A rental firm hires out glue dispensing robots to small electronics and appliance assemblers. It needs a benchtop three-axis robot that lays beads of reactive hot-melt glue from a heated 30 ml syringe. Hirers have little training. They lean on the controls, drive the nozzle into fixtures and change syringes in a hurry, so a syringe must change without tools and without touching hot metal. The robot travels by van between hires. At the depot, one technician must reach every fuse, plug and driver while the robot stands on its feet. The head must not drop when the power fails.

This is a middle-priced product. A small machine builder makes it. Moulds and casting dies cannot be paid back at this volume. The builder's deburring drum takes only small pieces, so larger ones are deburred by hand.

| Item | Target or limit |
|---|---|
| Volume | 300 a year |
| Travel, X × Y × Z | 500 × 500 × 100 mm |
| Speed | X and Y 500 mm/s, Z 300 mm/s |
| Load | 10 kg on the table; 5 kg on the vertical slide besides the head |
| Fixtures | 300 × 300 mm, M4 screws on a 40 mm grid, every point within the nozzle's reach |
| Repeatability | 0.05 mm |
| Squareness of X to Y | 0.05 mm over 300 mm |
| Bench space, moving parts included, leads excluded | 900 wide × 1,000 deep |
| Mass | 70 kg, for two people with a lift trolley |
| Syringe | 25 mm plastic barrel, ears 45 × 29 mm, Luer-lock to ISO 80369-7 |
| Glue temperature | 120 °C; barrel never above its rated 140 °C, even if the heater's switch sticks on |
| Supply | 230 V, air at 0.6 MPa |

The designer's answer:

## What moves, and how heavy it is

I allow 3.4 kg for table and saddle, 4.7 kg for the carriage with the Z body, and 2.4 kg for the Z slide with its head. With the loads from the brief, Y moves 13.4 kg, X 12.1 kg and Z 7.4 kg. Air at 0.6 MPa on the syringe's 22.6 mm bore pushes its cap up with 0.6 × 401 mm² = 241 N.

## Fixed bridge, moving table

| Choice | Option | At the brief's limits | Verdict |
|---|---|---|---|
| Layout | Fixed bridge, moving table | Y moves 13.4 kg; no cable goes to the table | Chosen |
| | Moving bridge | Beam 5.1 kg, two posts 4.3 kg and X's 12.1 kg make 21.5 kg, with both sides to be driven | Heavier, and needs a second drive |
| | Cantilever arm | 119 N at 500 mm puts 59 N m on its root; a 640 mm bridge sees 19 N m | Sags over 7 times as far with the same section |
| X and Y drive | Toothed belt, 60 mm a turn | 500 rpm at 500 mm/s | Chosen |
| | Screw, 10 mm lead | 3,000 rpm, where a stepper has little torque left | Too slow |

The table is 300 mm square and has 520 mm of Y travel. The nozzle then covers all of it, with 20 mm to spare at the front. The table sweeps past the base's rear edge by 42 mm, which the bench depth allows.

The beam is 98 mm high and spans 640 mm between hollow 32 × 110 mm posts. Under X's motor force of 73 N, the posts' own bending lets the beam sway about 0.01 mm. The beam carries two closed cells at its rear against twist. Twist under the full tool load is still to be measured at the nozzle.

## Three belt axes from one set of parts

Each axis has a size 57 stepper on the web of its profile, an endless 3 mm pitch belt (Z has two), and the same idler, fork and belt clamp. Force is torque × 2π / travel per turn.

| Axis | Running torque | Force | Needed |
|---|---|---|---|
| Y | 1.0 N m, 60 mm | 105 N | 13.4 kg × 3 m/s² = 40 N |
| X | 0.7 N m, 60 mm | 73 N | 12.1 kg × 3 m/s² = 36 N |
| Z | 0.7 N m, 48 mm | 92 N | 73 N weight − 9 N spring + 7 N at 1 m/s² = 71 N |

Friction comes on top. Z is the tight one. A tension spring takes 9 N of the weight at the top of the stroke and 39 N at the bottom. With the full tool load, the controller holds Z to 1 m/s².

Y runs on two 15 mm rails 70 mm apart with four long blocks. With 10 kg on a table corner, the worst block sees about 220 N, against a rating of several kilonewtons. X has two 12 mm rails and Z one 15 mm rail.

Without power, a 1.5 N m brake on the Z motor holds 1.5 × 2π / 0.048 = 196 N, three times the 64 N left at the top. It acts through the belt, and a single belt that broke would free the slide. Z therefore has two, side by side on one pulley, each 7 mm wide and ordered for a breaking load above 400 N. If one breaks, the other sees at most the brake's 196 N and 70 N of tension, 266 N in all. The depot looks at both after every hire.

## Squaring the bed to the bridge

Dowels alone should bring X within about 0.2 mm over 300 of square, which is not enough. The Y bed therefore swings on one dowel at the rear. Its two front M6 screws stand in crosswise slots 7.6 mm long. That gives 0.8 mm each way at 552 mm from the pivot, or 0.4 over 300. A fitter sets it with a square and dial gauge, and four screws clamp it.

## A hot syringe behind cool handles

Two 100 W heaters sit in an aluminium sleeve round the barrel. The sleeve hangs in a nut and a ring of glass-epoxy laminate G-11 inside a jacket, with 2 mm of air between. Common phenolic laminates are rated near 120 °C, and the sleeve runs hotter. A 10 mm laminate block parts the head from the slide. The brass nozzle locks onto the syringe and leaves with it, so glue wets nothing that stays.

A yoke swings over the head, and its star screw presses the air cap down. A collar on the cap holds the syringe's ears like a bayonet. To change a syringe, the hirer backs off the star screw, swings the yoke away and lifts the cap with the syringe. The syringe comes out hot and must cool before it is turned out of the collar. A shielded stand within the air tube's reach must hold it instead while the cap is twisted off. Its place has to be worked out, and how it keeps the syringe from turning, as the collar hides the ears. A grip of phenolic laminate covers the sides of cap and collar, as metal at 60 °C is too hot to hold.

The set point stops at 125 °C. The controller's latching alarm contact lies in the heaters' live core and opens at 129 °C. I estimate 6 K of overshoot, so a stuck relay peaks at 129 + 6 = 135 °C, 5 K under the barrel's rating. Limits of 130 and 134 °C would let it peak at 140 °C, with no margin. A 172 °C thermal fuse covers a runaway only and would not save the syringe. A limiter with a probe of its own must be added, to save it even when the first probe is loose; its setting has to be found by test. Its pocket in the sleeve, its place in the control box and its contacts in the head's plug, where all five are taken, have to be worked out.

## Pieces and how they are made

| Pieces | Material | Process and what it asks |
|---|---|---|
| Beam, posts, side members, bed, Z body, sliders, console, centre strips, X and Z covers | Aluminium 6063-T6 | Extruded. A solid beam blank would weigh 18 kg against 5.1 kg. Rail and motor seats are milled afterwards |
| Table, saddle, X plate, tool plate, end plates, cross members | Aluminium 6061-T6 | Milled from plate or bar |
| Deck, panels, tray, control box, Y cover | Steel DC01, 1.5 mm | Laser-cut, folded where needed, outside radius 3 mm |
| Jacket, sleeve, cone, cap, collar | Aluminium 6061-T6 | Turned, gold anodised |
| Nozzle | Brass C360 | Turned |
| Insulating nut and ring | Glass-epoxy laminate G-11 | Turned |
| Insulating block, cap grip | Phenolic laminate | Milled; the grip is turned, then notched for the air elbow |
| Idler axles, spring pins, post spacers | Stainless steel 303 | Turned |
| Belt clamp plates | Aluminium 5052-H32 | Laser-cut |
| Balance spring | Spring steel | Coiled |
| Controller board | FR4 | Etched and placed |

No piece needs a mould. Large flat panels, the control box, the posts and the X and Z covers do not fit the drum, so their cut edges are brushed by hand. The tray, Y cover and the other long profiles need the same.

Motors, guides, belts, bearings, drag chain, drivers, supply, heaters, air parts and temperature controller are bought.

## Lines, assembly and depot access

One drag chain on the beam carries five lines to the carriage: Z motor, brake, switch, heater cable and air tube. Its 38 mm bend radius is 5.4 times the 7 mm heater cable. The chain opens, so the heater cable is laid in with its plugs on. The limiter's probe needs a sixth line.

The frame is doweled and bolted first, then the tray and Y bed go in. Posts and beam follow, then the Z unit, and the bed is squared. Console, rear panel and the wiring in the base come next, then deck panels, table, head and control box.

The board and drivers lie under the left deck panel, supply and fuses under the right. A plug at the Y motor would be out of reach inside the bed, so that motor has a fixed lead of 0.6 m, which plugs into its driver. At the depot, two M3 screws free the rear strip on each side. The panel slides back from under the console's lip and is tilted out, because the table overlaps it by 7 mm.

The stop button cuts the drives, sets the brake and vents the syringe. It does not cut the heaters.

## Check against the brief

| Target | Verdict |
|---|---|
| Travel | Met: 500 × 520 × 100 mm |
| Speed | To be tested at full load: 500 rpm on X and Y, 375 rpm on Z |
| 10 kg on table | Met: about 220 N on the worst block |
| 5 kg on slide | To be tested: 71 N of 92 N used before friction |
| Fixtures | Met: 49 M4 threads on a 40 mm grid, all within reach; screws may enter 11 mm at most, as the Y cover lies 2 mm under the table |
| Repeatability | To be tested: one microstep is 60 / 6,400 = 0.009 mm |
| Squareness | To be tested after transport: set within 0.02 over 300 |
| Bench space | Met: about 830 × 855 mm, with the drag chain's bend past the right post |
| Mass | To be weighed: specified at 55 kg; adding up the pieces gives about 62 kg |
| Syringe fit, tool-free change | No tool is needed, and cold, the 25 mm barrel fits the 25.4 mm bore. Hot, it grows about 0.3 mm and air presses it outward: to be tested that it lifts out, or the bore must be widened |
| Cool handling | Not met without the stand: the cap, estimated near 60 °C, is held by its laminate grip, but the syringe must cool before it leaves the cap. The bare cone is as hot as the sleeve and needs a guard; how hot jacket and yoke get has to be worked out |
| Glue at 120 °C | To be tested, with the insulators: the set point's limit of 125 °C leaves the sleeve only 5 K above the glue |
| Barrel limit | Not met with a loose probe until the limiter is in. With a stuck relay, to be tested: estimated peak 135 °C, 5 K under the rating |
| Head held without power | Met: 196 N against 64 N, even with one of the two belts broken |
| Supply | Met: 230 V, 560 W; air at 0.6 MPa |
| Depot access | Board, drivers and fuses are reached from above, and so is the Y motor's plug, on its driver under the left deck panel. Not shown for the X motor's plug: it hides behind the control box, which must come aside on its lines, or that motor needs a fixed lead too |
| Leaning on the controls | Not shown: the console is held by two M4 screws at each end, 640 mm apart; their load and its sag have to be worked out |
| Van transport | Not met: without power, nothing holds table and carriage; both need a transport lock, which the model lacks |
| Volume and middle price | Not costed: nine extrusion dies and all pieces have to be priced before release |

Some weak spots stay open. The axes run without encoders, and their loads have an estimated 15 to 35 times the rotors' inertia. A hard crash can therefore lose steps until the next homing. As hirers do crash, the axes need encoders or another check for lost steps. The pulleys overhang on the motor shafts. Z's two belts, at up to 70 N each, pull on theirs with 4 × 70 = 280 N, twice as much as one belt would; the side load that the motor allows has still to be checked against this. Size 57 motors commonly allow about 75 N, so all three axes need outer bearings or motors rated for more. The nozzle can be driven 2 mm below the table's surface, so the controller must block that wherever the table is under it. Only covers and the blocks' wipers keep dirt off the rails.

The model that follows lacks the stand, the limiter with its probe and line, the cone's guard, the transport locks, the check for lost steps, and the outer bearings or stronger motors. All must be in before it is released.

design.py (build123d, millimetres) builds the pieces and their assembly, and ends with product, the parts list, where each made piece names the folder of its shop programs. Its other words: bodies: what moves as one, the first standing still; joins: how the copies of a body hold; joints: a tree, each at 0 in the pose drawn; stops: copies that meet at the end of a range; loops: pins that close a linkage; couples: gears, screws, belts and cables; springs: their two ends; cables: drawn only; order: each copy with the way it comes from, and how far; show: about six seconds of the product at work; carries: the load of its use; yearly: how many are made in a year; spec: the ratings, loads, sizes and flows of such a product; drives: what moves each axis; tools: tool points with their payload; tolerances: datums, sizes and fits that matter, by piece. Part 1 of 4:

FILE: design.py
"""Benchtop glue dispensing robot, 500 x 500 x 100 mm, with a heated head for 30 ml hot-melt cartridges.

Each of the three belt axes has its own frame: x along the travel from motor to idler, y across, z out of the motor's face.
"""

import math
from collections import defaultdict
from functools import cache
from itertools import pairwise
from itertools import product as grid

from build123d import *


# Shop standards
SHEET = 1.5
BEND = 2 * SHEET  # outside radius of every fold
PITCH = {3: 0.5, 4: 0.7, 5: 0.8, 6: 1.0, 8: 1.25}
CORE = {3: 2.5, 4: 3.3, 5: 4.2, 6: 5.0, 8: 6.8}
CLEAR = {3: 3.4, 4: 4.5, 5: 5.5, 6: 6.6, 8: 9.0}
RECESS = {3: 6.0, 4: 8.0, 5: 10.0, 6: 11.0, 8: 14.0}
CAP_HEAD = {3: 5.5, 4: 7.0, 5: 8.5, 6: 10.0, 8: 13.0}  # ISO 4762
KEY = {3: 2.5, 4: 3.0, 5: 4.0, 6: 5.0, 8: 6.0}
CLINCH_HOLE = {3: 4.2, 4: 5.4}
BUSH_HOLE, BUSH_L, LOCK_T = 8, 6.5, 0.5  # cable bushes; toothed washers
EDGE = 0.4  # broken edges of milled plates, and countersunk mouths of holes
BRUSHED = 0.25  # sheets and profiles that are too large for the tumbler have their cut edges brushed back so far by hand
FOLD_PLAY = 0.3  # a side, where a folded piece goes into or over another
DOWEL_PRESS, DOWEL_SLIP, DOWEL_IN = 3.98, 4.02, 7  # holes for dowels 4 x 12, and how deep these are pressed in

# Base; heights count from the underside of the frame
BASE_W, BASE_L, BASE_H = 640, 738, 110
FRAME_Z = 20
DECK_Z = FRAME_Z + BASE_H
FOOT_D, FOOT_H, FOOT_X = 40, FRAME_Z - SHEET, 250
SIDE_W, SIDE_WALL = 30, 4
SIDE_WEBS = (27, 65)
SIDE_LEDGE = 25  # from the outer face to the deck's seam
T_SLOT = 6.5
CROSS_L, CROSS_W, CROSS_H = BASE_W - 2 * SIDE_W, 20, 50
CROSS_Y = (93, BASE_L - 93)
CROSS_BOLTS, CROSS_DOWEL = (13.5, 39), 21
BOTTOM_SCREWS = (30, 256, 482, 708)
LOOM_H = 48
SEAM_X, STRIP_X, STRIP_SCREW_X = 143, 53, 164
DECK_SCREWS_X, DECK_SCREW_Y = (148.5, 286.5), BASE_L - 10
DECK_GAP, DECK_SLIDE = 0.2, 5  # a deck panel slides back so far, clear of the console's lip, and lifts out
REAR_LIP = 22

# Console: its outline from the deck's front edge, and what is set into it
CONSOLE_WALL, CONSOLE_LIP, CONSOLE_FLAT = 2.5, 3, 22
LIP_GAP = 0.4  # under the lip, room for the coats of lip, deck panel and ledge
SLOPE, SLOPE_L = 40, 61
CONSOLE_TOP = BASE_H + LIP_GAP + SHEET
NOSE_Y = -CONSOLE_FLAT - SLOPE_L * math.cos(math.radians(SLOPE))
NOSE_H = CONSOLE_TOP - SLOPE_L * math.sin(math.radians(SLOPE))
STEP_H, FRONT_Y = 49, -57
CONSOLE_PORTS = ((-10, 105.5), (-62.5, 66), (-50.5, 5), (-10, 4.5))
CONSOLE_TAB = ((15, 46), (15, 84))
CONSOLE_EARTH = (150, -30, CONSOLE_WALL - SHEET)
BUTTONS_X, BUTTON_HOLE = (120, 170, 270), 19
STOP_X, STOP_HOLE = 220, 16
ROCKER_X, ROCKER_HOLE = 234, (28, 22)
PENDANT_X, FRONT_ROW = -236, 23
DSUB_PITCH, DSUB_HOLE, DSUB_FRONT, DSUB_REAR = 25, (20, 11.4), (17.5, 8), (19.3, 10.7)  # D-sub, IEC 60807-3, shell size E

# Rear panel and electrical tray; whatever has a plug, terminal or fuse lies under one of the two deck panels
REAR_ROW = 55
FAN_X, FAN_SIZE, FAN_PITCH, FAN_T = -212, 60, 50, 25
INLET_X, INLET_HOLE, INLET_PITCH = 230, (28, 32), 36
SERIAL_X, REAR_EARTH_X, GLAND_X, GLAND_HOLE = 107, 190, -266, 12.2
TRAY_W, TRAY_L, TRAY_H = 560, CROSS_Y[1] - CROSS_Y[0] - CROSS_W - 2 * FOLD_PLAY, 22
TRAY_FOLD, TRAY_RIM, TRAY_WINDOW, TRAY_WINDOW_PITCH = 462, 12, (240, 110), 170
TRAY_Z = 10  # its top face
TRAY_SCREW_X, TRAY_SCREW_H = 100, 23
SUPPLY_AT, SUPPLY_SIZE, SUPPLY_PITCH = (217, 115), (115, 215, 30), (50, 150)
DRIVERS_AT, DRIVER_SIZE, DRIVER_PITCH = ((-212, -9), (-212, 91), (-212, 191)), (118, 76, 34), 112
RELAY_AT, RELAY_PITCH, FUSES_AT, FUSES_SIZE = (212, -69), 58, (212, -154), (46, 44, 22)
EARTH_AT = (266, -69)
BOARD_AT, BOARD_SIZE, BOARD_PITCH, BOARD_POST = (-224, -149), (160, 100, 1.6), (150, 90), 10
BOARD_PLUGS = {
    "Z driver": (-62, 42), "X driver": (-46, 42), "Y driver": (-30, 42), "Y switch": (-10, 42), "serial": (24, 42),
    "fan": (-73, 24), "box": (-73, 9), "X switch": (-73, -8), "Z switch": (-73, -23),
    "pendant": (-40, -42), "keys": (60, -42), "stop": (44, -42), "supply": (72, 24), "relay": (73, 0), "brake": (73, -14),
}

# Belt axes; heights count from the motor's face
WEB = 5
SLIDE_Z, SLIDE_T = 38, 9
OVERRUN = 4  # from the software limit to the buffer
BUFFER_D, BUFFER_L, BUFFER_Y = 8, 16, -19
STOP_Z = SLIDE_Z + SLIDE_T / 2
MOTOR_SIZE, MOTOR_PITCH, MOTOR_PILOT, MOTOR_SHAFT = 56.4, 47.14, 38.1, 8  # NEMA 23
MOTOR_FLANGE, MOTOR_PLUG, PLUG_WAY = 5, 20, 22
SHORT_MOTOR, LONG_MOTOR, BRAKE_D, BRAKE_L = 56, 76, 56, 20
PILOT_SEAT, PILOT_DEPTH, PULLEY_WAY = MOTOR_PILOT + 0.05, 2, 28
BELT_PITCH, BELT_CORD, BELT_BACK, BELT_TOOTH, BELT_Z = 3, 0.38, 1.2, 1.2, 18.5  # HTD 3M
BELT_L = {"Y": 1335, "X": 1191, "Z": 531}  # stock lengths of endless belts
XY_TEETH, XY_BELT, Z_TEETH, Z_BELT = 20, 15, 16, 7
Z_BELTS = (-4, 4)  # two belts side by side, in the room of one wide belt; either holds the slide alone
SET_SCREW_Z, SHAFT_FLAT = 6, 3.5
IDLER_D, IDLER_FLANGE, IDLER_L = 19, 25, 18
IDLER_RUN = IDLER_D / 2 + BELT_TOOTH  # the belt rides on the tips of its teeth
BEARING_BORE, BEARING_D, BEARING_W = 8, 16, 5  # 688
AXLE_D, AXLE_L, AXLE_COLLAR, AXLE_BORE = BEARING_BORE - 0.01, IDLER_L + 1, 10, 4.2
FORK_W, FORK_H, FORK_NOSE, FORK_BACK, FORK_WALL, FORK_GAP, FORK_RECESS = 16, 27, 8, 24, 10, AXLE_L + 0.1, 1.5
CLAMP_L, CLAMP_W, CLAMP_H, CLAMP_PLATE = 24, 13, 29, 3
CLAMP_HEEL, CLAMP_GROOVES, GROOVE_W, GROOVE_D, GROOVE_L = 10, 7, 2, 1.3, 18
CLAMP_GAP = BELT_BACK - 0.15
CLAMP_SCREWS = ((-9, -6.5), (9, -6.5))
CLAMP_PINCH = ((-4.5, -6), (4.5, -6))
FLAG_Y, FLAG_SCREWS, FLAG_REACH = 6.25, (10, 20), 10.5
SWITCH_PITCH = 19
# Miniature guides: rail width, height and pitch; block width, length, top over the rail's seat and hole pitch
MGN12 = (12, 8, 25, 27, 45.4, 13, 20)
MGN15 = (15, 10, 40, 32, 58.8, 16, 25)
RAIL_HOLE, RAIL_RECESS, RAIL_SINK = 3.5, 6, 4.5  # the screw holes of MGN12 and MGN15 rails
Y_RIB, X_RIB, Z_RIB = (27, 45.5), (18, 31), (2, 27)  # under the rails
RAIL_POSITION = 0.12  # the zone that each thread under a long rail lies in
SHOULDER = 1.5  # the rail's datum edge, left standing when its seat is milled

# Y axis
Y_TRAVEL, Y_FACE_Z = 520, 98  # at the rear limit the nozzle is 20 past the table's front edge
Y_COVER_W, Y_COVER_TOP, Y_COVER_SKIRT, SKIRT_GAP = 118, 155, 13, 2
Y_COVER_SCREW_X, Y_COVER_SCREW_Z = 44, 136.5
END_W, END_T, END_TOP = 104, 10, 54
BED_Y, BED_L = 371, 710
BED_BOTTOM, BED_FLANGE = FRAME_Z + CROSS_H - Y_FACE_Z, 6
Y_SWITCH_WAY = (7 - BED_L / 2, -6)
BED_SCREW_Y, BED_DOWEL_Y, BED_PORTS = 65, 50.5, ((-43, -22), (43, -22), (-43, 5), (43, 5))
BED_SLOT_L = 7.6  # the bed swings on its rear dowel, along two front slots, until Y is square to X
Y_RAILS, Y_RAIL_L, Y_BLOCKS, Y_MOTOR_X = (-35, 35), 680, (-45, 45), -315
SADDLE_L = BED_L - 2 * BUFFER_L - Y_TRAVEL - 2 * OVERRUN
SADDLE_W, CHEEK, SKIRT_GROOVE = 144, 11, 7.5
SADDLE_Y = BED_Y - Y_TRAVEL / 2
TABLE, TABLE_T, TABLE_Z, TABLE_Y = 300, 10, 157, 108
TABLE_GRID, TABLE_ROWS = 40, 7
TABLE_SCREWS = tuple(grid((-66.5, 66.5), (-9, 53)))
TABLE_DOWELS = ((-66.5, -60), (66.5, 68))  # the first locates the table in a hole, the second clocks it in a slot
TABLE_SLOT_L, TABLE_DOWEL_DEPTH = 7, 6

# Bridge
POST_W, POST_D, POST_WALL, POST_Y = 32, 110, 5, 600
BEAM_Z, MODULE_W, MODULE_D, MODULE_WALL = 525, 98, 50, 5
BRIDGE_TOP = BEAM_Z + MODULE_W / 2
POST_L = BRIDGE_TOP - SHEET - FRAME_Z
POST_BOLTS, POST_DOWELS = tuple(grid((17, 93), (14, 84))), ((11, 48), (98, 48))
SPACER_D, SPACER_L = 13.5, SIDE_W - SIDE_WALL + 0.5
POST_PORTS = ((10, 55), (22, 55))
LOOM_Y, SWITCH_LOOM_Y, CAP_HOLE_Y = 72, 25, 76
BEAM_BACK = POST_D - MODULE_D - SHEET
BEAM_PORTS = tuple(grid((-38.5, 38.5), (11, -47)))
BEAM_DOWELS = ((-24, 21), (24, 21))
BACK_SCREWS = tuple(grid((-280, 0, 280), (-33.5, 33.5)))
COVER_W, COVER_EDGE, COVER_CROWN, COVER_SCREW_Y, COVER_GRIP = 78, 3, 7, 15, 3
X_COVER_SCREW = 345
X_TRAVEL, CARRIAGE_X = 500, -242
X_RAILS, X_RAIL_L, X_BLOCKS, X_MOTOR_X = (-25, 25), 630, (-35, 35), -282
SLIDER_L, SLIDER_W, SLIDER_TOP, EAR, EAR_PLAY = 100, 106, 62, 3, 1
EAR_Y, EAR_PITCH = 46.5, 34.5
X_PLATE_H, X_PLATE_T = 150, 10
X_PLATE_SCREWS = tuple(grid((-38.5, 38.5), (-65, 65)))
X_EAR_DOWELS, X_PLATE_DOWELS = ((-40, -EAR_Y), (40, EAR_Y)), ((-38.5, 55), (38.5, -55))

# Z axis; along it, sizes count down from the slider's middle
Z_TRAVEL, Z_DOWN, SLIDER_Z, Z_TOP = 100, 35, 497, 717  # the nozzle meets the table 2 before the lower limit
Z_UP = Z_TRAVEL + 2 * OVERRUN - Z_DOWN
Z_CAP_T, Z_FOOT_T = 8, 10
Z_HEAD_X = SLIDER_Z - Z_TOP + Z_CAP_T
Z_FOOT_X = Z_DOWN + SLIDER_L / 2 + BUFFER_L
Z_STOP_X, Z_STOP_L = -Z_UP - SLIDER_L / 2 - BUFFER_L, 20
Z_STOP_SCREWS = ((-15, -19), (-15, -9))
Z_FOOT_BUFFER_Y, Z_SWITCH_WAY = -23, (-191, -17)
Z_RAIL_Y, Z_RAIL_X, Z_RAIL_L, Z_BLOCKS = -16, -18, 234, (-30, 30)
Z_MOTOR_AT = (-171, 18)
Z_STRIP = 12
Z_END_SCREWS = ((-40, 6), (40, 6), (-15, 11))
SPRING_Y, SPRING_PINS, SPRING_Z = -36.5, (-198, 44), 19.5
SPRING_D, SPRING_WIRE, SPRING_COILS, SPRING_FREE = 13, 1.4, 84, 139  # 0.3 N/mm, 9 to 39 N; 940 MPa in the hooks
PIN_D, PIN_NECK, PIN_GROOVE, PIN_SEAT = 6, 4.5, 2, 4.5
SPRING_L = SPRING_PINS[1] - SPRING_PINS[0] - PIN_D
HOOD_D, HOOD_H, HOOD_SCREWS = 80, 89, (-15, -55)
HOOD_HOLE, GROMMET_HOLE = (-201, -26), 14
TOOL_W, TOOL_H, TOOL_T, TOOL_ROW, TOOL_ROWS = 108, 299, 8, 15, 9
TOOL_SPARES = ((0, 448), (-25, 358), (25, 358), (-27, 340), (27, 340))

# Drag chain, 15 x 30 inside
LINK, LINK_H, LINK_W, LINK_SIDE, LINK_PIN, CHAIN_R = 20, 20, 41, 2.6, 7, 38
LINKS, LYING_LINKS = 37, 16
CHAIN_X, CHAIN_Y, CHAIN_END_Y, CHAIN_TOP = -240, 686, 40, 705.5
CHAIN_SCREWS = (-26, -18)  # behind each end's pin
CHAIN_BRACKET_SCREWS = (11, 27)
TONGUE_X, TONGUE_Y, TONGUE_Z, TONGUE_TIE = (-40, -29.5), (-14.5, 12), (-5.5, -3.3), -35  # each end has a tongue that the lines are tied to

# Head; heights count from the jacket's lower end
HEAD_Y, HEAD_Z = 458, 225
JACKET_D, JACKET_BORE, JACKET_L, JACKET_FLAT = 66, 54, 99, 32
WINDOW_Z, WINDOW = 44.5, (40, 9.5)
JACKET_SCREWS, LEAD_Z, PIVOT_Z = (22, 66), 76, 93
PIVOT_X, PIVOT_PRESS, PIVOT_BORE = 27.5, 5.98, 6.1  # dowels 6 x 16, pressed into the yoke and running in the jacket
GRIP_THREAD, GRIP_L, GRIP_HEAD, GRIP_SEAT = 8, 7, 3, (11, 0.5)  # cord grips M8 x 1
RING_D, RING_FLANGE, RING_SPIGOT, RING_PLAY = 58, 2, 4, 0.1
SPANNER_HOLE, SPANNER_PITCH = 3.5, 44
SLEEVE_D, SLEEVE_BORE, SLEEVE_SHOULDER, SLEEVE_TOP, NECK_D, NECK_THREAD_L, LOW_NECK_D = 50, 25.4, 73, 98.5, 32, 7.5, 42
CONE_THREAD, CONE_THREAD_L, FINE, CONE_TOP, CONE_BORE = 36, 11.5, 1.5, 8, 14
HEATER_R, HEATER_D, HEATER_L, PROBE_D, PROBE_L = 20, 6, 40, 4, 20
DOG_Z = 12  # a set screw keeps the sleeve from turning in the jacket
HEAD_EARTH = (21, 22)  # radius and angle
COLLAR_D, COLLAR_H, COLLAR_GAP, COLLAR_NOTCH = 57, 12.5, 0.5, (30, 7)
COLLAR_LIP, EAR_ROOM, CAP_THREAD = 3, 46.5, 28
CONE_D, CONE_TIP_D, CONE_Z = 50, 20, -16
NOZZLE_L, NOZZLE_HEX, ORIFICE = 13, 12, 0.5
BARREL_D, BARREL_BORE, BARREL_L, BARREL_EARS, RIM_Z = 25, 22.6, 118, (45, 29, 2), 105  # the trade's 30 ml syringe barrel
SEAT_Z, SEAT_SLOPE = 1, 30  # its conical shoulder
LUER_TAPER, LUER_TIP, LUER_MOUTH, LUER_DEPTH, LUER_HUB, LUER_LUGS, LUER_COLLAR = 0.06, 3.95, 4.28, 8, 6.7, 7.8, (8, 10.4)  # Luer-lock, ISO 80369-7
CAP_D, CAP_H, STEM_D, STEM_H, DIMPLE = 32, 27, 13, 10, 1.5
AIR_PORT_Z, AIR_PORT_TURN = 21, -25
YOKE_W, YOKE_H, YOKE_T, YOKE_ARM, YOKE_BAR, YOKE_LUG = 90, 87, 12, 8, 15, 18
BRACKET_W, BRACKET_T, BRACKET_Z = 84, 8, (3, 76)
HEAD_SCREWS, BRACKET_SPARES = tuple(grid((-37, 37), (37, 67))), ((-37, 7), (37, 7))
INSULATOR_T, INSULATOR_Z = 10, (25, BRACKET_Z[1])
TERMINAL_X, TERMINAL_Z, TERMINAL_SIZE = 67, 46, (32, 30, 30)
TERMINAL_SCREWS = ((-11, 4), (11, 4))
BRACKET_EARTH = (TERMINAL_X - 8.5, TERMINAL_Z + 16.5)
SOCKET_THREAD, SOCKET_PITCH, SOCKET_TURN, SOCKET_FLANGE = 16, 26, 35, 1.2  # GX16 sockets, M16 x 1; the head's has a flange with two screws

# Control box, from the middle of its lower front edge
BOX_W, BOX_D, BOX_H = 106, 130, 277
CONTROLLER_Z, CONTROLLER_HOLE = 201, 45  # IEC 61554, 48 x 48
GAUGE_Z, GAUGE_HOLE = 136, 40.5
SUCK_BACK_Z, REGULATOR_Z, REGULATOR_HOLE = 85.5, 37, 30.5
AIR_OUT_AT, BOX_SOCKET_AT, AIR_IN_AT, BOX_GLAND_AT = (-21, 112), (19, 50), (-22, 80), (34, 62)
BOX_SCREWS, BOX_WAY = tuple(grid((20, 90), (23, 143))), (83, 95)
LID_LIP, LID_SCREW_X, LID_SCREWS_Y = 20, -41, (25, 105)
VALVE_AT, VALVE_PITCH, SSR_AT, SSR_PITCH, BOX_EARTH_AT = (20, 66), 22, (20, 145), 47.6, (-25, 60)

X, Y, Z = Vector(1, 0, 0), Vector(0, 1, 0), Vector(0, 0, 1)
CUT = Mode.SUBTRACT
HANGING = (Align.CENTER, Align.CENTER, Align.MAX)


# Features that many pieces use


def facing(point, normal):
    return Plane(point, z_dir=normal).location


def pair(pitch):
    return (-pitch / 2, pitch / 2)


def row(pitch, count):
    return [pitch * (k - (count - 1) / 2) for k in range(count)]


def strip(x0, x1, y0, y1, mode=Mode.ADD):
    with Locations(((x0 + x1) / 2, (y0 + y1) / 2)):
        Rectangle(abs(x1 - x0), abs(y1 - y0), mode=mode)


def discs(points, d, mode=Mode.ADD):
    with Locations(*points):
        Circle(d / 2, mode=mode)


def block(x0, x1, y0, y1, z0, z1, mode=Mode.ADD):
    with Locations(((x0 + x1) / 2, (y0 + y1) / 2, (z0 + z1) / 2)):
        Box(abs(x1 - x0), abs(y1 - y0), abs(z1 - z0), mode=mode)


def holes(points, normal, d, depth, mode=CUT):
    """Holes from points on a face that looks along normal."""
    with Locations(*(facing(p, normal) for p in points)):
        Cylinder(d / 2, depth, align=HANGING, mode=mode)


def bosses(points, normal, d, height):
    holes(points, -normal, d, height, Mode.ADD)


def tapped(points, normal, m, depth):
    """Blind threads; the core is drilled three pitches deeper."""
    points = list(points)
    holes(points, normal, CORE[m], depth + 3 * PITCH[m])
    holes(points, normal, m, depth)


def counterbored(points, normal, m, thickness, depth=None):
    points = list(points)
    holes(points, normal, CLEAR[m], thickness)
    holes(points, normal, RECESS[m], depth or m + 0.4)


def bonded(points, normal, m, thickness):
    """Counterbores with room for a toothed washer under the screw's head."""
    points = list(points)
    holes(points, normal, CLEAR[m], thickness)
    holes(points, normal, RECESS[m] + 1, m + 0.4 + LOCK_T)


def turned(*outline, mode=Mode.ADD):
    """An outline of (diameter, z) turned about z."""
    with BuildSketch(Plane.XZ) as half:
        Polygon(*((d / 2, z) for d, z in outline), align=None)
    revolve(half.sketch, Axis.Z, mode=mode)


def hexagon(across, z0, z1, mode=Mode.ADD):
    with BuildSketch(Plane.XY.offset(z0)) as flats:
        RegularPolygon(across / 2, 6, major_radius=False)
    extrude(flats.sketch, z1 - z0, mode=mode)


def flange(start, end, outward, up, height):
    """A right-angled fold and its leg, on the edge from start to end of a sheet's outer face."""
    with BuildSketch(Plane(start, x_dir=outward, z_dir=outward.cross(up))) as fold:
        discs([(0, BEND)], 2 * BEND)
        discs([(0, BEND)], 2 * (BEND - SHEET), CUT)
        strip(0, BEND, 0, BEND, Mode.INTERSECT)
        strip(BEND - SHEET, BEND, BEND, height)
    run = Vector(end) - Vector(start)
    extrude(fold.sketch, run.length, dir=run.normalized())


def break_edges(part, axis, ends=(0, -1)):
    faces = part.faces().sort_by(axis)
    chamfer([edge for k in ends for edge in faces[k].outer_wire().edges()], EDGE)


def countersink(points, normal, d):
    """Breaks the mouths of holes of diameter d."""
    with Locations(*(facing(p, normal) for p in points)):
        Cone(d / 2, d / 2 + EDGE, EDGE, align=HANGING, mode=CUT)


def countersunk(points, normal, d, depth):
    holes(points, normal, d, depth)
    countersink(points, normal, d)


def brush_edges(sheet):
    """Breaks the cut edges on both sides of a sheet; round holes and the folds' reliefs stay as cut."""
    sides = [face for face in sheet.faces().filter_by(GeomType.PLANE) if face.area > SHEET * face.outer_wire().length]
    folds = [edge for face in sheet.faces().filter_by(GeomType.CYLINDER) if face.radius in (BEND, BEND - SHEET) for edge in face.edges().filter_by(GeomType.LINE)]
    chamfer([edge for face in sides for edge in face.edges() if edge.length > BEND + SHEET and not edge.is_closed and edge not in folds], BRUSHED)


def brush_ends(profile, axis):
    """Breaks the edges of an extrusion's sawn ends."""
    faces = profile.faces().sort_by(axis)
    chamfer([edge for k in (0, -1) for edge in faces[k].edges() if not edge.is_closed], BRUSHED)


def handed(shape):
    return mirror(shape, Plane.YZ, mode=Mode.PRIVATE)


def tip_radius(teeth):
    return teeth * BELT_PITCH / math.tau - BELT_CORD


def idler_y(motor_y, teeth):
    """The idler stands so that the clamped run of the belt is parallel to the rails."""
    return motor_y + tip_radius(teeth) - IDLER_RUN


def idler_x(axis, motor_x, teeth):
    wrapped = math.pi * (tip_radius(teeth) + IDLER_RUN + 2 * BELT_CORD)
    return motor_x + (BELT_L[axis] - wrapped) / 2


def seat_z(guide):
    return SLIDE_Z - guide[5]


def rail_holes(guide, length):
    return row(guide[2], int((length - guide[0]) // guide[2]) + 1)


def rail_screws(guide, length, middle, rails):
    """Long rails are screwed at every second hole."""
    spots = rail_holes(guide, length)
    return [(middle + x, y) for y in rails for x in spots[:: 2 if len(spots) > 8 else 1]]


def block_screws(guide, blocks, rails):
    return [(x + dx, y + dy) for x, y, dx, dy in grid(blocks, rails, pair(guide[6]), pair(guide[6]))]


def motor_screws(x, y):
    return [(x + dx, y + dy, 0) for dx, dy in grid(pair(MOTOR_PITCH), repeat=2)]


def seat_edges(guide, rails, rib):
    """Each rail's seat, from the rib's inner edge outward; the first ends at the shoulder that its rail lies against."""
    return [(rib[0], rib[1]) if k else (-rib[0], y - guide[0] / 2) for k, y in enumerate(rails)]


def rail_seats(guide, length, rails, rib):
    for edges in seat_edges(guide, rails, rib):
        block(*length, *edges, seat_z(guide), seat_z(guide) + SHOULDER, CUT)


def motor_seat(x, y):
    holes([(x, y, 0)], -Z, PILOT_SEAT, PILOT_DEPTH)
    holes([(x, y, 0)], -Z, PULLEY_WAY, WEB)


def slide_holes(guide, blocks, rails, length, clamp_y):
    """What every slide has: holes for its blocks, its belt clamp and its home flag."""
    counterbored([(x, y, SLIDE_T) for x, y in block_screws(guide, blocks, rails)], Z, 3, SLIDE_T, 4)
    counterbored([(x, clamp_y + y, SLIDE_T) for x, y in CLAMP_SCREWS], Z, 3, SLIDE_T, 4)
    holes([(x - length / 2, FLAG_Y, SLIDE_T) for x in FLAG_SCREWS], Z, 3, SLIDE_T)


# Base


def side_section():
    with BuildSketch(Plane.XZ) as section:
        strip(-SIDE_W, 0, 0, BASE_H)
        fillet(section.vertices().group_by(Axis.X)[-1], 1.5)
        strip(-SIDE_W, -SIDE_LEDGE, BASE_H - SHEET, BASE_H, CUT)
        strip(-SIDE_W - 8, -SIDE_W, BASE_H - SHEET - 5, BASE_H - SHEET)
        for low, high in ((5, SIDE_WEBS[0] - 2), (SIDE_WEBS[0] + 2, SIDE_WEBS[1] - 2), (SIDE_WEBS[1] + 2, BASE_H - 11)):
            strip(SIDE_WALL - SIDE_W, -SIDE_WALL, low, high, CUT)
        ports = [(-SIDE_W / 2, h) for h in SIDE_WEBS]
        discs(ports, 9)
        discs(ports, CORE[4], CUT)
        with Locations((-SIDE_W / 2, BASE_H)):
            strip(*pair(T_SLOT), -2, 0, CUT)
            strip(*pair(12), -7, -2, CUT)
    return section.sketch


@cache
def make_right_side():
    with BuildPart() as side:
        extrude(side_section(), BASE_L, dir=Y)
        cross_bolts = list(grid([0], CROSS_Y, CROSS_BOLTS))
        holes(cross_bolts, X, CLEAR[6], SIDE_W)
        holes(cross_bolts, X, RECESS[6], SIDE_WALL)
        holes(grid([-SIDE_W], CROSS_Y, [CROSS_DOWEL]), -X, DOWEL_SLIP, SIDE_WALL)
        holes([(0, POST_Y + y, h) for y, h in POST_DOWELS], X, DOWEL_PRESS, SIDE_WALL)
        holes([(0, POST_Y + y, h) for y, h in POST_BOLTS], X, CLEAR[8], SIDE_WALL)
        holes([(-SIDE_W, POST_Y + y, h) for y, h in POST_BOLTS], -X, RECESS[8], SIDE_WALL)
        holes([(0, y, h) for y, h in CONSOLE_TAB], X, 4, SIDE_WALL)
        holes(grid([-SIDE_W / 2], BOTTOM_SCREWS, [0]), -Z, 4, 5)
        holes([(DECK_SCREWS_X[1] - BASE_W / 2, DECK_SCREW_Y, BASE_H - SHEET)], Z, 3, 5)
        holes(grid([-SIDE_W / 2], [BASE_L], SIDE_WEBS), Y, 4, 12)
    return side.part


@cache
def make_left_side():
    with BuildPart() as side:
        add(handed(make_right_side()))
        holes([(0, POST_Y + LOOM_Y, LOOM_H)], -X, 24, SIDE_W)
        holes([(0, POST_Y + SWITCH_LOOM_Y, LOOM_H)], -X, BUSH_HOLE, SIDE_W)
    return side.part


@cache
def make_cross_member():
    with BuildPart() as bar:
        block(*pair(CROSS_L), *pair(CROSS_W), 0, CROSS_H)
        for end in (-1, 1):
            tapped(grid([end * CROSS_L / 2], [0], CROSS_BOLTS), end * X, 6, 18)
            holes([(end * CROSS_L / 2, 0, CROSS_DOWEL)], end * X, DOWEL_PRESS, DOWEL_IN + 1)
        holes([(BED_DOWEL_Y, 0, CROSS_H)], Z, DOWEL_PRESS, DOWEL_IN + 1)
        tapped(grid(pair(2 * BED_SCREW_Y), [0], [CROSS_H]), Z, 6, 12)
        tapped(grid(pair(2 * STRIP_SCREW_X), [0], [CROSS_H]), Z, 5, 10)
        tapped(grid(pair(2 * FOOT_X), [0], [0]), -Z, 8, 18)
        tapped(grid(pair(2 * TRAY_SCREW_X), [CROSS_W / 2], [TRAY_SCREW_H]), Y, 4, 10)
    return bar.part


def centre_strip_section():
    top = BASE_H - CROSS_H
    with BuildSketch(Plane.XZ) as section:
        strip(STRIP_X, SEAM_X, top - 3, top)
        strip(SEAM_X - 3, SEAM_X, 0, top)
        strip(SEAM_X, SEAM_X + 11, top - SHEET - 5, top - SHEET)
        strip(SEAM_X, STRIP_SCREW_X + 8, 0, 4)
    return section.sketch


@cache
def make_centre_strip():
    with BuildPart() as deck:
        extrude(centre_strip_section(), BASE_L / 2 - SHEET, both=True)
        holes(grid([STRIP_SCREW_X], pair(CROSS_Y[1] - CROSS_Y[0]), [4]), Z, CLEAR[5], 4)
        holes(grid([DECK_SCREWS_X[0]], pair(2 * DECK_SCREW_Y - BASE_L), [BASE_H - CROSS_H - SHEET]), Z, 3, 5)
    return deck.part


@cache
def make_deck_panel():
    with BuildPart() as panel:
        block(DECK_GAP, BASE_W / 2 - SIDE_LEDGE - SEAM_X - DECK_GAP, DECK_GAP, BASE_L - DECK_SLIDE, *pair(SHEET))
        holes([(x - SEAM_X, DECK_SCREW_Y, SHEET / 2) for x in DECK_SCREWS_X], Z, CLEAR[3], SHEET)
        brush_edges(panel)
    return panel.part


@cache
def make_deck_strip():
    """It covers and clamps the rear edge of a deck panel."""
    with BuildPart() as lip:
        block(Y_COVER_W / 2 + 1, BASE_W / 2, BASE_L + SHEET - REAR_LIP, BASE_L + SHEET, *pair(SHEET))
        holes(grid(DECK_SCREWS_X, [DECK_SCREW_Y], [SHEET / 2]), Z, CLEAR[3], SHEET)
        brush_edges(lip)
    return lip.part


@cache
def make_bottom_panel():
    with BuildPart() as panel:
        with BuildSketch():
            strip(*pair(BASE_W - 4), 0, BASE_L)
            discs(grid(pair(BASE_W - SIDE_W), BOTTOM_SCREWS), CLEAR[4], CUT)
            discs(grid(pair(2 * FOOT_X), CROSS_Y), CLEAR[8], CUT)
            with Locations(*grid(pair(440), [400])), GridLocations(0, 12, 1, 8):
                SlotOverall(60, 4, mode=CUT)
        extrude(amount=-SHEET)
        brush_edges(panel)
    return panel.part


def dsub_window(x, y, mode):
    with Locations((x, y)):
        RectangleRounded(*DSUB_HOLE, 2.5, mode=mode)
    discs([(x + dx, y) for dx in pair(DSUB_PITCH)], 3.2, mode)


@cache
def make_rear_panel():
    with BuildPart() as panel:
        with BuildSketch(Plane.XZ):
            strip(*pair(BASE_W), -SHEET, BASE_H)
            discs(grid(pair(BASE_W - SIDE_W), SIDE_WEBS), CLEAR[4], CUT)
            with Locations((FAN_X, REAR_ROW)):
                discs(grid(pair(FAN_PITCH), repeat=2), CLEAR[4], CUT)
                for h in row(6, 9):
                    with Locations((0, h)):
                        SlotOverall(2 * round(math.sqrt(28**2 - h**2)), 3.5, mode=CUT)
            with Locations((INLET_X, REAR_ROW)):
                RectangleRounded(*INLET_HOLE, 1, mode=CUT)
                discs(grid(pair(INLET_PITCH), [0]), CLEAR[3], CUT)
            dsub_window(SERIAL_X, REAR_ROW, CUT)
            discs([(GLAND_X, REAR_ROW)], GLAND_HOLE, CUT)
            discs([(REAR_EARTH_X, REAR_ROW)], 4, CUT)
        extrude(amount=-SHEET)
        brush_edges(panel)
    return panel.part


def console_outline():
    with BuildSketch() as outline:
        corners = [(-CONSOLE_FLAT, CONSOLE_TOP), (NOSE_Y, NOSE_H), (NOSE_Y, STEP_H), (FRONT_Y, STEP_H), (FRONT_Y, -SHEET)]
        Polygon((CONSOLE_FLAT, -SHEET), (CONSOLE_FLAT, CONSOLE_TOP), *corners, align=None)
        for corner, radius in zip(corners, (8, 6, 3.5, 1, 3.5)):
            fillet(outline.vertices().sort_by_distance(corner)[0], radius)
    return outline.sketch


def console_section():
    with BuildSketch(Plane.YZ) as section:
        add(console_outline())
        offset(amount=-CONSOLE_WALL, mode=CUT)
        strip(-DECK_GAP, CONSOLE_FLAT, -SHEET, BASE_H + LIP_GAP, CUT)
        strip(CONSOLE_LIP, CONSOLE_FLAT, BASE_H, CONSOLE_TOP, CUT)
        discs(CONSOLE_PORTS, 9)
        for (y, h), toward in zip(CONSOLE_PORTS, ([90], [180], [180, 270], [270])):  # each port grows out of its wall
            for angle in toward:
                with Locations(Location((y, h), angle)):
                    strip(0, 4.8, *pair(9))
        discs(CONSOLE_PORTS, CORE[4], CUT)
    return section.sketch


SLOPE_NORMAL = Z.rotate(Axis.X, SLOPE)


def on_slope(x):
    return (x, (NOSE_Y - CONSOLE_FLAT) / 2, (NOSE_H + CONSOLE_TOP) / 2)


@cache
def make_console():
    with BuildPart() as console:
        extrude(console_section(), BASE_W / 2, both=True)
        holes(map(on_slope, BUTTONS_X), SLOPE_NORMAL, BUTTON_HOLE + 0.2, CONSOLE_WALL + 1)
        holes([on_slope(STOP_X)], SLOPE_NORMAL, STOP_HOLE + 0.2, CONSOLE_WALL + 1)
        holes([CONSOLE_EARTH], Z, CLEAR[4], CONSOLE_WALL)
        with BuildSketch(Plane.XZ.offset(-FRONT_Y)):
            with Locations((ROCKER_X, FRONT_ROW)):
                RectangleRounded(*ROCKER_HOLE, 1.6)
            dsub_window(PENDANT_X, FRONT_ROW, Mode.ADD)
        extrude(amount=-CONSOLE_WALL, mode=CUT)
        for end in (-1, 1):
            holes([(end * BASE_W / 2, y, h) for y, h in CONSOLE_PORTS], end * X, 4, 11)
    return console.part


@cache
def make_console_end():
    with BuildPart() as plate:
        with BuildSketch(Plane.YZ):
            add(console_outline())
            strip(0, CONSOLE_FLAT, -SHEET, CONSOLE_TOP, CUT)
            with Locations((8, (CONSOLE_TAB[0][1] + CONSOLE_TAB[1][1]) / 2)):
                RectangleRounded(32, 58, 4)
            discs(CONSOLE_PORTS + CONSOLE_TAB, CLEAR[4], CUT)
        extrude(amount=SHEET)
    return plate.part


def spread(centre, xs, ys=(0,)):
    return [(centre[0] + x, centre[1] + y) for x, y in grid(xs, ys)]


SUPPLY_SCREWS = spread(SUPPLY_AT, *map(pair, SUPPLY_PITCH))
TRAY_NUTS = [p for at in DRIVERS_AT for p in spread(at, pair(DRIVER_PITCH))] + spread(RELAY_AT, pair(RELAY_PITCH)) + spread(FUSES_AT, pair(RELAY_PITCH))
BOARD_POSTS = spread(BOARD_AT, *map(pair, reversed(BOARD_PITCH)))


@cache
def make_tray():
    x, y, half = TRAY_W / 2 - BEND, TRAY_L / 2 - BEND, TRAY_FOLD / 2
    with BuildPart() as tray:
        with BuildSketch():
            Rectangle(TRAY_FOLD, 2 * y)
            Rectangle(2 * x, TRAY_FOLD)
            with GridLocations(0, TRAY_WINDOW_PITCH, 1, 3):
                RectangleRounded(*TRAY_WINDOW, 10, mode=CUT)
            discs(SUPPLY_SCREWS, CLEAR[4], CUT)
            discs(TRAY_NUTS, CLINCH_HOLE[4], CUT)
            discs(BOARD_POSTS, CLINCH_HOLE[3], CUT)
            discs([EARTH_AT], 4, CUT)
        extrude(amount=-SHEET)
        for end in (-1, 1):
            flange((-half, end * y, -SHEET), (half, end * y, -SHEET), end * Y, Z, TRAY_H)
            flange((end * x, -half, -SHEET), (end * x, half, -SHEET), end * X, Z, TRAY_RIM)
            holes(grid(pair(2 * TRAY_SCREW_X), [end * TRAY_L / 2], [TRAY_SCREW_H - TRAY_Z]), end * Y, CLEAR[4], SHEET)
    return tray.part


# Y axis


BED_SLOTS, BED_HOLES = ([(BED_Y - y, across) for across in pair(2 * BED_SCREW_Y)] for y in CROSS_Y)


def bed_section():
    with BuildSketch(Plane.YZ) as section:
        strip(0, 56, 0, WEB)
        strip(30, 56, BED_BOTTOM, 0)
        strip(33, 53, BED_BOTTOM + 4, 0, CUT)
        strip(56, BED_SCREW_Y + 9, BED_BOTTOM, BED_BOTTOM + BED_FLANGE)
        strip(*Y_RIB, WEB, seat_z(MGN15) + SHOULDER)
        strip(STRIP_X, 56, WEB, DECK_Z - 3 - Y_FACE_Z)
        mirror(about=Plane.YZ)
        discs(BED_PORTS, 10)
        discs(BED_PORTS, CORE[5], CUT)
    return section.sketch


@cache
def make_y_bed():
    with BuildPart() as bed:
        extrude(bed_section(), BED_L / 2, both=True)
        rail_seats(MGN15, pair(BED_L), Y_RAILS, Y_RIB)
        tapped([(x, y, seat_z(MGN15)) for x, y in rail_screws(MGN15, Y_RAIL_L, 0, Y_RAILS)], Z, 3, 8)
        with BuildSketch(Plane.XY.offset(BED_BOTTOM)):
            discs(BED_HOLES, CLEAR[6])
            with Locations(*BED_SLOTS):
                SlotOverall(BED_SLOT_L, CLEAR[6], rotation=90)
        extrude(amount=BED_FLANGE, mode=CUT)
        holes([(BED_Y - CROSS_Y[1], -BED_DOWEL_Y, BED_BOTTOM)], -Z, DOWEL_SLIP, 4)
        holes([(*Y_SWITCH_WAY, WEB)], Z, BUSH_HOLE, WEB)
        motor_seat(Y_MOTOR_X, 0)
        holes(motor_screws(Y_MOTOR_X, 0), -Z, 4, WEB)
        for end in (-1, 1):
            holes([(end * BED_L / 2, y, z) for y, z in BED_PORTS], end * X, 5, 14)
    return bed.part


Y_COVER_L = BED_L + 2 * (END_T + FOLD_PLAY + SHEET)
Y_COVER_SCREWS = list(grid(pair(2 * Y_COVER_SCREW_X), [Y_COVER_SCREW_Z - Y_FACE_Z]))


@cache
def make_y_end_plate():
    with BuildPart() as plate:
        block(0, END_T, *pair(END_W), BED_BOTTOM, END_TOP)
        break_edges(plate, Axis.X)
        counterbored([(END_T, y, z) for y, z in BED_PORTS], X, 5, END_T)
        holes([(END_T, y, z) for y, z in Y_COVER_SCREWS], X, 4, END_T)
        holes([(END_T, idler_y(0, XY_TEETH), BELT_Z)], X, CLEAR[5], END_T)
        holes([(END_T, BUFFER_Y, STOP_Z)], X, 4, END_T)
        holes(grid([END_T], pair(SWITCH_PITCH), [STOP_Z]), X, 3, END_T)
    return plate.part


@cache
def make_y_cover():
    length, top = Y_COVER_L, Y_COVER_TOP - Y_FACE_Z
    x, y, drop = length / 2 - BEND, Y_COVER_W / 2 - BEND, Y_COVER_TOP - DECK_Z - 0.5
    with BuildPart() as cover:
        block(-x, x, -y, y, top - SHEET, top)
        for side in (-1, 1):
            flange((side * x, -y, top), (side * x, y, top), side * X, -Z, drop)
            block(side * length / 2, side * (length / 2 - SHEET), *pair(Y_COVER_W), top - drop, top - BEND - 1)
            flange((1 - x, side * y, top), (x - 1, side * y, top), side * Y, -Z, Y_COVER_SKIRT)
            holes([(side * length / 2, across, z) for across, z in Y_COVER_SCREWS], side * X, CLEAR[4], SHEET)
    return cover.part


SADDLE_H = TABLE_Z - Y_FACE_Z - SLIDE_Z
SKIRT_FLOOR = Y_COVER_TOP - Y_COVER_SKIRT - SKIRT_GAP - Y_FACE_Z - SLIDE_Z


def on_saddle(x, y):
    """Where a point of the table lies on the saddle's cheeks."""
    return (SADDLE_Y - TABLE_Y - y, x, SADDLE_H)


@cache
def make_saddle():
    inner = SADDLE_W / 2 - CHEEK
    with BuildPart() as saddle:
        block(*pair(SADDLE_L), *pair(SADDLE_W), 0, SADDLE_H)
        block(*pair(SADDLE_L), -inner, inner, SLIDE_T, SADDLE_H, CUT)
        for side in (-1, 1):  # the cover's skirts run in these grooves
            block(*pair(SADDLE_L), side * inner, side * (inner - SKIRT_GROOVE), SKIRT_FLOOR, SLIDE_T, CUT)
        slide_holes(MGN15, Y_BLOCKS, Y_RAILS, SADDLE_L, tip_radius(XY_TEETH))
        tapped([on_saddle(*p) for p in TABLE_SCREWS], Z, 5, 13.5)
        holes([on_saddle(*p) for p in TABLE_DOWELS], Z, DOWEL_PRESS, DOWEL_IN + 1)
    return saddle.part


TABLE_THREADS = list(grid(row(TABLE_GRID, TABLE_ROWS), repeat=2))


@cache
def make_table():
    with BuildPart() as table:
        with BuildSketch():
            RectangleRounded(TABLE, TABLE, 3)
        extrude(amount=TABLE_T)
        break_edges(table, Axis.Z)
        threads, screws = ([(x, y, TABLE_T) for x, y in spots] for spots in (TABLE_THREADS, TABLE_SCREWS))
        countersunk(threads, Z, 4, TABLE_T)
        counterbored(screws, Z, 5, TABLE_T)
        countersink(screws, Z, RECESS[5])
        hole, slot = map(Vector, TABLE_DOWELS)
        holes([hole], -Z, DOWEL_SLIP, TABLE_DOWEL_DEPTH)
        with BuildSketch(), Locations(slot):
            SlotOverall(TABLE_SLOT_L, DOWEL_SLIP, rotation=X.get_angle(slot - hole))
        extrude(amount=TABLE_DOWEL_DEPTH, mode=CUT)
    return table.part


# Bridge


def post_section():
    with BuildSketch() as section:
        strip(0, POST_W, 0, POST_D)
        fillet(section.vertices().group_by(Axis.X)[-1], 1.5)
        fillet(section.vertices().group_by(Axis.X)[0], 0.5)
        strip(POST_WALL, POST_W - POST_WALL, POST_WALL, POST_D / 2 - 3, CUT)
        strip(POST_WALL, POST_W - POST_WALL, POST_D / 2 + 3, POST_D - POST_WALL, CUT)
        discs(POST_PORTS, 9)
        discs(POST_PORTS, CORE[4], CUT)
    return section.sketch


def on_post(across, out):
    """Where a point of the beam's section lies on a post."""
    return (MODULE_D - out, BEAM_Z - FRAME_Z + across)


POST_THROUGH = [*POST_BOLTS, *(on_post(*p) for p in BEAM_PORTS)]


def plain_post():
    with BuildPart() as post:
        extrude(post_section(), POST_L)
        brush_ends(post, Axis.Z)
        holes([(0, y, h) for y, h in POST_THROUGH], -X, CLEAR[8], POST_WALL)
        countersunk([(POST_W, y, h) for y, h in POST_THROUGH], X, RECESS[8], POST_WALL)
        holes([(0, *p) for p in (*POST_DOWELS, *(on_post(*p) for p in BEAM_DOWELS))], -X, DOWEL_SLIP, POST_WALL)
        holes([(0, *on_post(BUFFER_Y, STOP_Z))], -X, 4, POST_WALL)
        holes([(X_COVER_SCREW - BASE_W / 2, *on_post(y, MODULE_D)) for y in pair(2 * COVER_SCREW_Y)], -Y, 3, POST_WALL)
        holes([(x, y, POST_L) for x, y in POST_PORTS], Z, 4, 11)
    return post.part


@cache
def make_right_post():
    with BuildPart() as post:
        add(plain_post())
        tension = on_post(idler_y(0, XY_TEETH), BELT_Z)
        holes([(0, *tension)], -X, CLEAR[5], POST_WALL)
        countersunk([(POST_W, *tension)], X, RECESS[5], POST_WALL)
        countersunk([(POST_WALL + 2.5, 0, 149)], -Y, 4, POST_WALL)
    return post.part


BOX_Z = BRIDGE_TOP - BOX_H


@cache
def make_left_post():
    with BuildPart() as post:
        add(handed(plain_post()))
        holes([(0, LOOM_Y, LOOM_H)], X, 24, POST_WALL)
        holes([(0, SWITCH_LOOM_Y, LOOM_H)], X, BUSH_HOLE, POST_WALL)
        holes([(0, *on_post(0, -MOTOR_PLUG))], X, PLUG_WAY, POST_W)  # a finger reaches the X motor's plug from behind the control box
        holes([(0, *on_post(y, STOP_Z)) for y in pair(SWITCH_PITCH)], X, 3, POST_WALL)
        holes([(0, *on_post(0, STOP_Z))], X, 4.5, POST_WALL)
        holes([(-POST_W, y, z + BOX_Z - FRAME_Z) for y, z in BOX_SCREWS], -X, 5, POST_WALL)
        holes([(-POST_W, BOX_WAY[0], BOX_WAY[1] + BOX_Z - FRAME_Z)], -X, BUSH_HOLE, POST_WALL)
    return post.part

@cache
def make_post_spacer():
    """It carries a post bolt's pull across the hollow of the side member."""
    with BuildPart() as spacer:
        turned((CLEAR[8], 0), (SPACER_D - 1, 0), (SPACER_D, 0.5), (SPACER_D, SPACER_L - 0.5), (SPACER_D - 1, SPACER_L), (CLEAR[8], SPACER_L))
    return spacer.part


@cache
def make_right_post_cap():
    with BuildPart() as cap:
        with BuildSketch():
            with Locations((0, POST_D / 2)):
                RectangleRounded(POST_W, POST_D, 1.5)
            discs([(x - POST_W / 2, y) for x, y in POST_PORTS], CLEAR[4], CUT)
        extrude(amount=SHEET)
    return cap.part


@cache
def make_left_post_cap():
    with BuildPart() as cap:
        add(make_right_post_cap())
        holes([(0, CAP_HOLE_Y, SHEET)], Z, GROMMET_HOLE, SHEET)
    return cap.part


def beam_section():
    edge, wall, shelf = MODULE_W / 2, MODULE_W / 2 - MODULE_WALL, seat_z(MGN12)
    with BuildSketch(Plane.YZ) as section:
        strip(wall, edge, -BEAM_BACK, MODULE_D)
        fillet(section.vertices().group_by(Axis.Y)[-1], 1)
        strip(0, wall, 0, WEB)
        strip(X_RIB[0], wall, WEB, shelf + SHOULDER)
        strip(21, 31.5, WEB, shelf - 8, CUT)
        strip(30, wall, -BEAM_BACK, 0)
        strip(33, wall, -40, 0, CUT)
        mirror(about=Plane.YZ)
        discs(BEAM_PORTS, CORE[8], CUT)
    return section.sketch


@cache
def make_beam():
    with BuildPart() as beam:
        extrude(beam_section(), BASE_W / 2, both=True)
        rail_seats(MGN12, pair(BASE_W), X_RAILS, X_RIB)
        holes([(x, y, seat_z(MGN12)) for x, y in rail_screws(MGN12, X_RAIL_L, 0, X_RAILS)], Z, 3, 8)
        motor_seat(X_MOTOR_X, 0)
        holes(motor_screws(X_MOTOR_X, 0), -Z, 4, WEB)
        tapped([(x, y, -BEAM_BACK) for x, y in BACK_SCREWS], -Z, 3, 6)
        holes([(CHAIN_X + x, MODULE_W / 2, POST_Y + MODULE_D - CHAIN_Y) for x in CHAIN_SCREWS], Y, 3, MODULE_WALL)
        for end in (-1, 1):
            holes([(end * BASE_W / 2, y, z) for y, z in BEAM_PORTS], end * X, 8, 23)
            holes([(end * BASE_W / 2, y, z) for y, z in BEAM_DOWELS], end * X, DOWEL_PRESS, DOWEL_IN + 1)
    return beam.part


@cache
def make_beam_back():
    with BuildPart() as back:
        with BuildSketch():
            Rectangle(BASE_W - 1, MODULE_W - 1)
            discs(BACK_SCREWS, CLEAR[3], CUT)
            with Locations((X_MOTOR_X + 25, 0)), GridLocations(0, 10, 1, 5):
                SlotOverall(80, 4, mode=CUT)
        extrude(amount=-SHEET)
        brush_edges(back)
    return back.part


def cover_section():
    half = COVER_W / 2
    with BuildSketch(Plane.YZ) as section:
        with BuildLine():
            Polyline((-half, COVER_EDGE), (-half, 0), (half, 0), (half, COVER_EDGE))
            ThreePointArc((half, COVER_EDGE), (0, COVER_CROWN), (-half, COVER_EDGE))
        make_face()
        strip(*pair(2 * COVER_SCREW_Y - 9), 0, 3.5, CUT)
        for side in (-1, 1):
            strip(side * (COVER_SCREW_Y + 4.5), side * (half - 6), 0, 2, CUT)
    return section.sketch


def cover(ends, screws):
    with BuildPart() as lid:
        extrude(Pos(ends[0], 0, 0) * cover_section(), ends[1] - ends[0])
        brush_ends(lid, Axis.X)
        counterbored(grid(screws, pair(2 * COVER_SCREW_Y), [COVER_CROWN]), Z, 3, COVER_CROWN, COVER_CROWN - COVER_GRIP)
    return lid.part


X_COVER_ENDS, X_COVER_SCREWS = pair(BASE_W + 2 * POST_W), pair(2 * X_COVER_SCREW)
Z_COVER_ENDS, Z_COVER_SCREWS = (Z_HEAD_X - Z_CAP_T, Z_FOOT_X + Z_FOOT_T), (Z_HEAD_X - Z_CAP_T / 2, Z_FOOT_X + Z_FOOT_T / 2)


@cache
def make_x_cover():
    return cover(X_COVER_ENDS, X_COVER_SCREWS)


@cache
def make_z_cover():
    return cover(Z_COVER_ENDS, Z_COVER_SCREWS)


def slider_section(stock=0):
    """The ears pass through the slots beside the cover and spread out in front of it; stock is faced off both mounting faces."""
    inner, top = COVER_W / 2 + EAR_PLAY, SLIDER_TOP - SLIDE_Z + stock
    with BuildSketch(Plane.YZ) as section:
        strip(0, inner, -stock, SLIDE_T)
        strip(inner, inner + EAR, -stock, top)
        strip(inner, SLIDER_W / 2, MODULE_D + 1 - SLIDE_Z, top)
        mirror(about=Plane.YZ)
    return section.sketch


X_EARS = list(grid(pair(EAR_PITCH), pair(2 * EAR_Y)))
TOOL_ROWS_X = [TOOL_ROW - SLIDER_L / 2 + k * EAR_PITCH for k in range(TOOL_ROWS)]
Z_EARS = list(grid(TOOL_ROWS_X[:2], pair(2 * EAR_Y)))
EAR_T = SLIDER_TOP - MODULE_D - 1


@cache
def make_x_slider():
    with BuildPart() as slider:
        extrude(slider_section(), SLIDER_L / 2, both=True)
        slide_holes(MGN12, X_BLOCKS, X_RAILS, SLIDER_L, tip_radius(XY_TEETH))
        holes([(x, y, SLIDER_TOP - SLIDE_Z) for x, y in X_EARS], Z, 4, EAR_T)
        holes([(x, y, SLIDER_TOP - SLIDE_Z) for x, y in X_EAR_DOWELS], Z, DOWEL_PRESS, EAR_T)
    return slider.part


@cache
def make_x_plate():
    with BuildPart() as plate:
        block(*pair(MODULE_W), *pair(X_PLATE_H), 0, X_PLATE_T)
        break_edges(plate, Axis.Z)
        counterbored([(x, y, X_PLATE_T) for x, y in X_EARS], Z, 4, X_PLATE_T)
        holes([(x, y, X_PLATE_T) for x, y in X_PLATE_SCREWS], Z, CLEAR[5], X_PLATE_T)
        holes([(x, y, X_PLATE_T) for x, y in X_EAR_DOWELS], Z, DOWEL_SLIP, X_PLATE_T)
        holes([(x, y, X_PLATE_T) for x, y in X_PLATE_DOWELS], Z, DOWEL_PRESS, X_PLATE_T)
    return plate.part


# Z axis


def z_body_section():
    edge, wall = MODULE_W / 2, MODULE_W / 2 - MODULE_WALL
    with BuildSketch(Plane.YZ) as section:
        strip(wall, edge, 0, MODULE_D)
        fillet(section.vertices().group_by(Axis.Y)[-1], 1)
        strip(0, wall, 0, WEB)
        strip(33, wall, WEB, Z_STRIP)
        mirror(about=Plane.YZ)
        strip(-Z_RIB[1], -Z_RIB[0], WEB, seat_z(MGN15) + SHOULDER)
    return section.sketch


Z_MOUNTS, Z_DOWELS = ([(SLIDER_Z - BEAM_Z - up, across) for across, up in spots] for spots in (X_PLATE_SCREWS, X_PLATE_DOWELS))


@cache
def make_z_body():
    seat = seat_z(MGN15)
    with BuildPart() as body:
        extrude(Pos(Z_HEAD_X, 0, 0) * z_body_section(), Z_FOOT_X - Z_HEAD_X)
        rail_seats(MGN15, (Z_HEAD_X, Z_FOOT_X), [Z_RAIL_Y], Z_RIB)
        tapped([(x, y, seat) for x, y in rail_screws(MGN15, Z_RAIL_L, Z_RAIL_X, [Z_RAIL_Y])], Z, 3, 8)
        tapped([(Z_STOP_X + x, y, seat) for x, y in Z_STOP_SCREWS], Z, 3, 9.5)
        holes([(x, y, 0) for x, y in Z_MOUNTS], -Z, 5, Z_STRIP)
        holes([(x, y, 0) for x, y in Z_DOWELS], -Z, DOWEL_SLIP, Z_STRIP)
        holes([(SPRING_PINS[0], SPRING_Y, 0)], -Z, PIN_SEAT, Z_STRIP)
        holes([(*Z_SWITCH_WAY, 0)], -Z, 6.5, seat)
        motor_seat(*Z_MOTOR_AT)
        tapped(motor_screws(*Z_MOTOR_AT)[::2], -Z, 4, 9)
        holes(motor_screws(*Z_MOTOR_AT)[1::2], -Z, 4, Z_STRIP)
        tapped([(Z_HEAD_X, y, z) for y, z in Z_END_SCREWS], -X, 4, 8)
        tapped([(Z_FOOT_X, y, z) for y, z in Z_END_SCREWS], X, 4, 8)
    return body.part


@cache
def make_z_slider():
    with BuildPart() as slider:
        extrude(slider_section(), SLIDER_L / 2, both=True)
        slide_holes(MGN15, Z_BLOCKS, [Z_RAIL_Y], SLIDER_L, Z_MOTOR_AT[1] + tip_radius(Z_TEETH))
        holes([(x, y, SLIDER_TOP - SLIDE_Z) for x, y in Z_EARS], Z, 4, EAR_T)
        holes([(SPRING_PINS[1], SPRING_Y, 0)], -Z, PIN_SEAT, 6.5)
    return slider.part


@cache
def make_z_cap():
    """It closes the body's upper end and roofs the motor."""
    back, rebate = SHEET - HOOD_D, MODULE_W / 2 - SHEET - FOLD_PLAY
    with BuildPart() as cap:
        with BuildSketch(Plane.YZ) as outline:
            half = [(rebate, back), (rebate, 0), (MODULE_W / 2, 2 * SHEET), (MODULE_W / 2, MODULE_D)]
            Polygon(*half, *((-y, z) for y, z in reversed(half)), align=None)
            fillet(outline.vertices().group_by(Axis.Y)[1], 7)
            fillet(outline.vertices().group_by(Axis.Y)[0], 2)
        extrude(amount=-Z_CAP_T)
        counterbored([(-Z_CAP_T, y, z) for y, z in Z_END_SCREWS], -X, 4, Z_CAP_T)
        tapped(grid([-Z_CAP_T / 2], pair(2 * COVER_SCREW_Y), [MODULE_D]), Z, 3, 7)
        tapped(grid([-Z_CAP_T / 2], CHAIN_BRACKET_SCREWS, [back]), -Z, 3, 7)
        for side in (-1, 1):
            tapped(grid([-Z_CAP_T / 2], [side * rebate], HOOD_SCREWS), side * Y, 3, 7)
    return cap.part


@cache
def make_z_foot():
    with BuildPart() as foot:
        block(0, Z_FOOT_T, *pair(MODULE_W), 0, MODULE_D)
        break_edges(foot, Axis.X, [-1])
        counterbored([(Z_FOOT_T, y, z) for y, z in Z_END_SCREWS], X, 4, Z_FOOT_T, 6)
        holes([(Z_FOOT_T, idler_y(Z_MOTOR_AT[1], Z_TEETH), BELT_Z)], X, CLEAR[5], Z_FOOT_T)
        holes([(Z_FOOT_T, Z_FOOT_BUFFER_Y, STOP_Z)], X, 4, Z_FOOT_T)
        tapped(grid([Z_FOOT_T / 2], pair(2 * COVER_SCREW_Y), [MODULE_D]), Z, 3, 7)
    return foot.part


Z_STOP_TOP, Z_STOP_Y, Z_STOP_STEP = MODULE_D - 2, 14, 5


@cache
def make_z_stop():
    """It carries the upper buffer and the home switch, and reaches over the belt."""
    seat = seat_z(MGN15)
    with BuildPart() as stop:
        block(-Z_STOP_L, 0, Z_RAIL_Y - MGN15[0] / 2, Z_STOP_Y, seat, Z_STOP_TOP)
        block(-Z_STOP_L, 0, -Z_RIB[0], Z_STOP_Y, seat, seat + Z_STOP_STEP, CUT)
        counterbored([(x, y, Z_STOP_TOP) for x, y in Z_STOP_SCREWS], Z, 3, Z_STOP_TOP - seat, 8)
        tapped([(0, BUFFER_Y, STOP_Z)], X, 4, 6.2)
        tapped(grid([0], pair(SWITCH_PITCH), [STOP_Z]), X, 3, 6.5)
        holes([(0, 0, STOP_Z)], X, BUSH_HOLE, Z_STOP_L)
    return stop.part
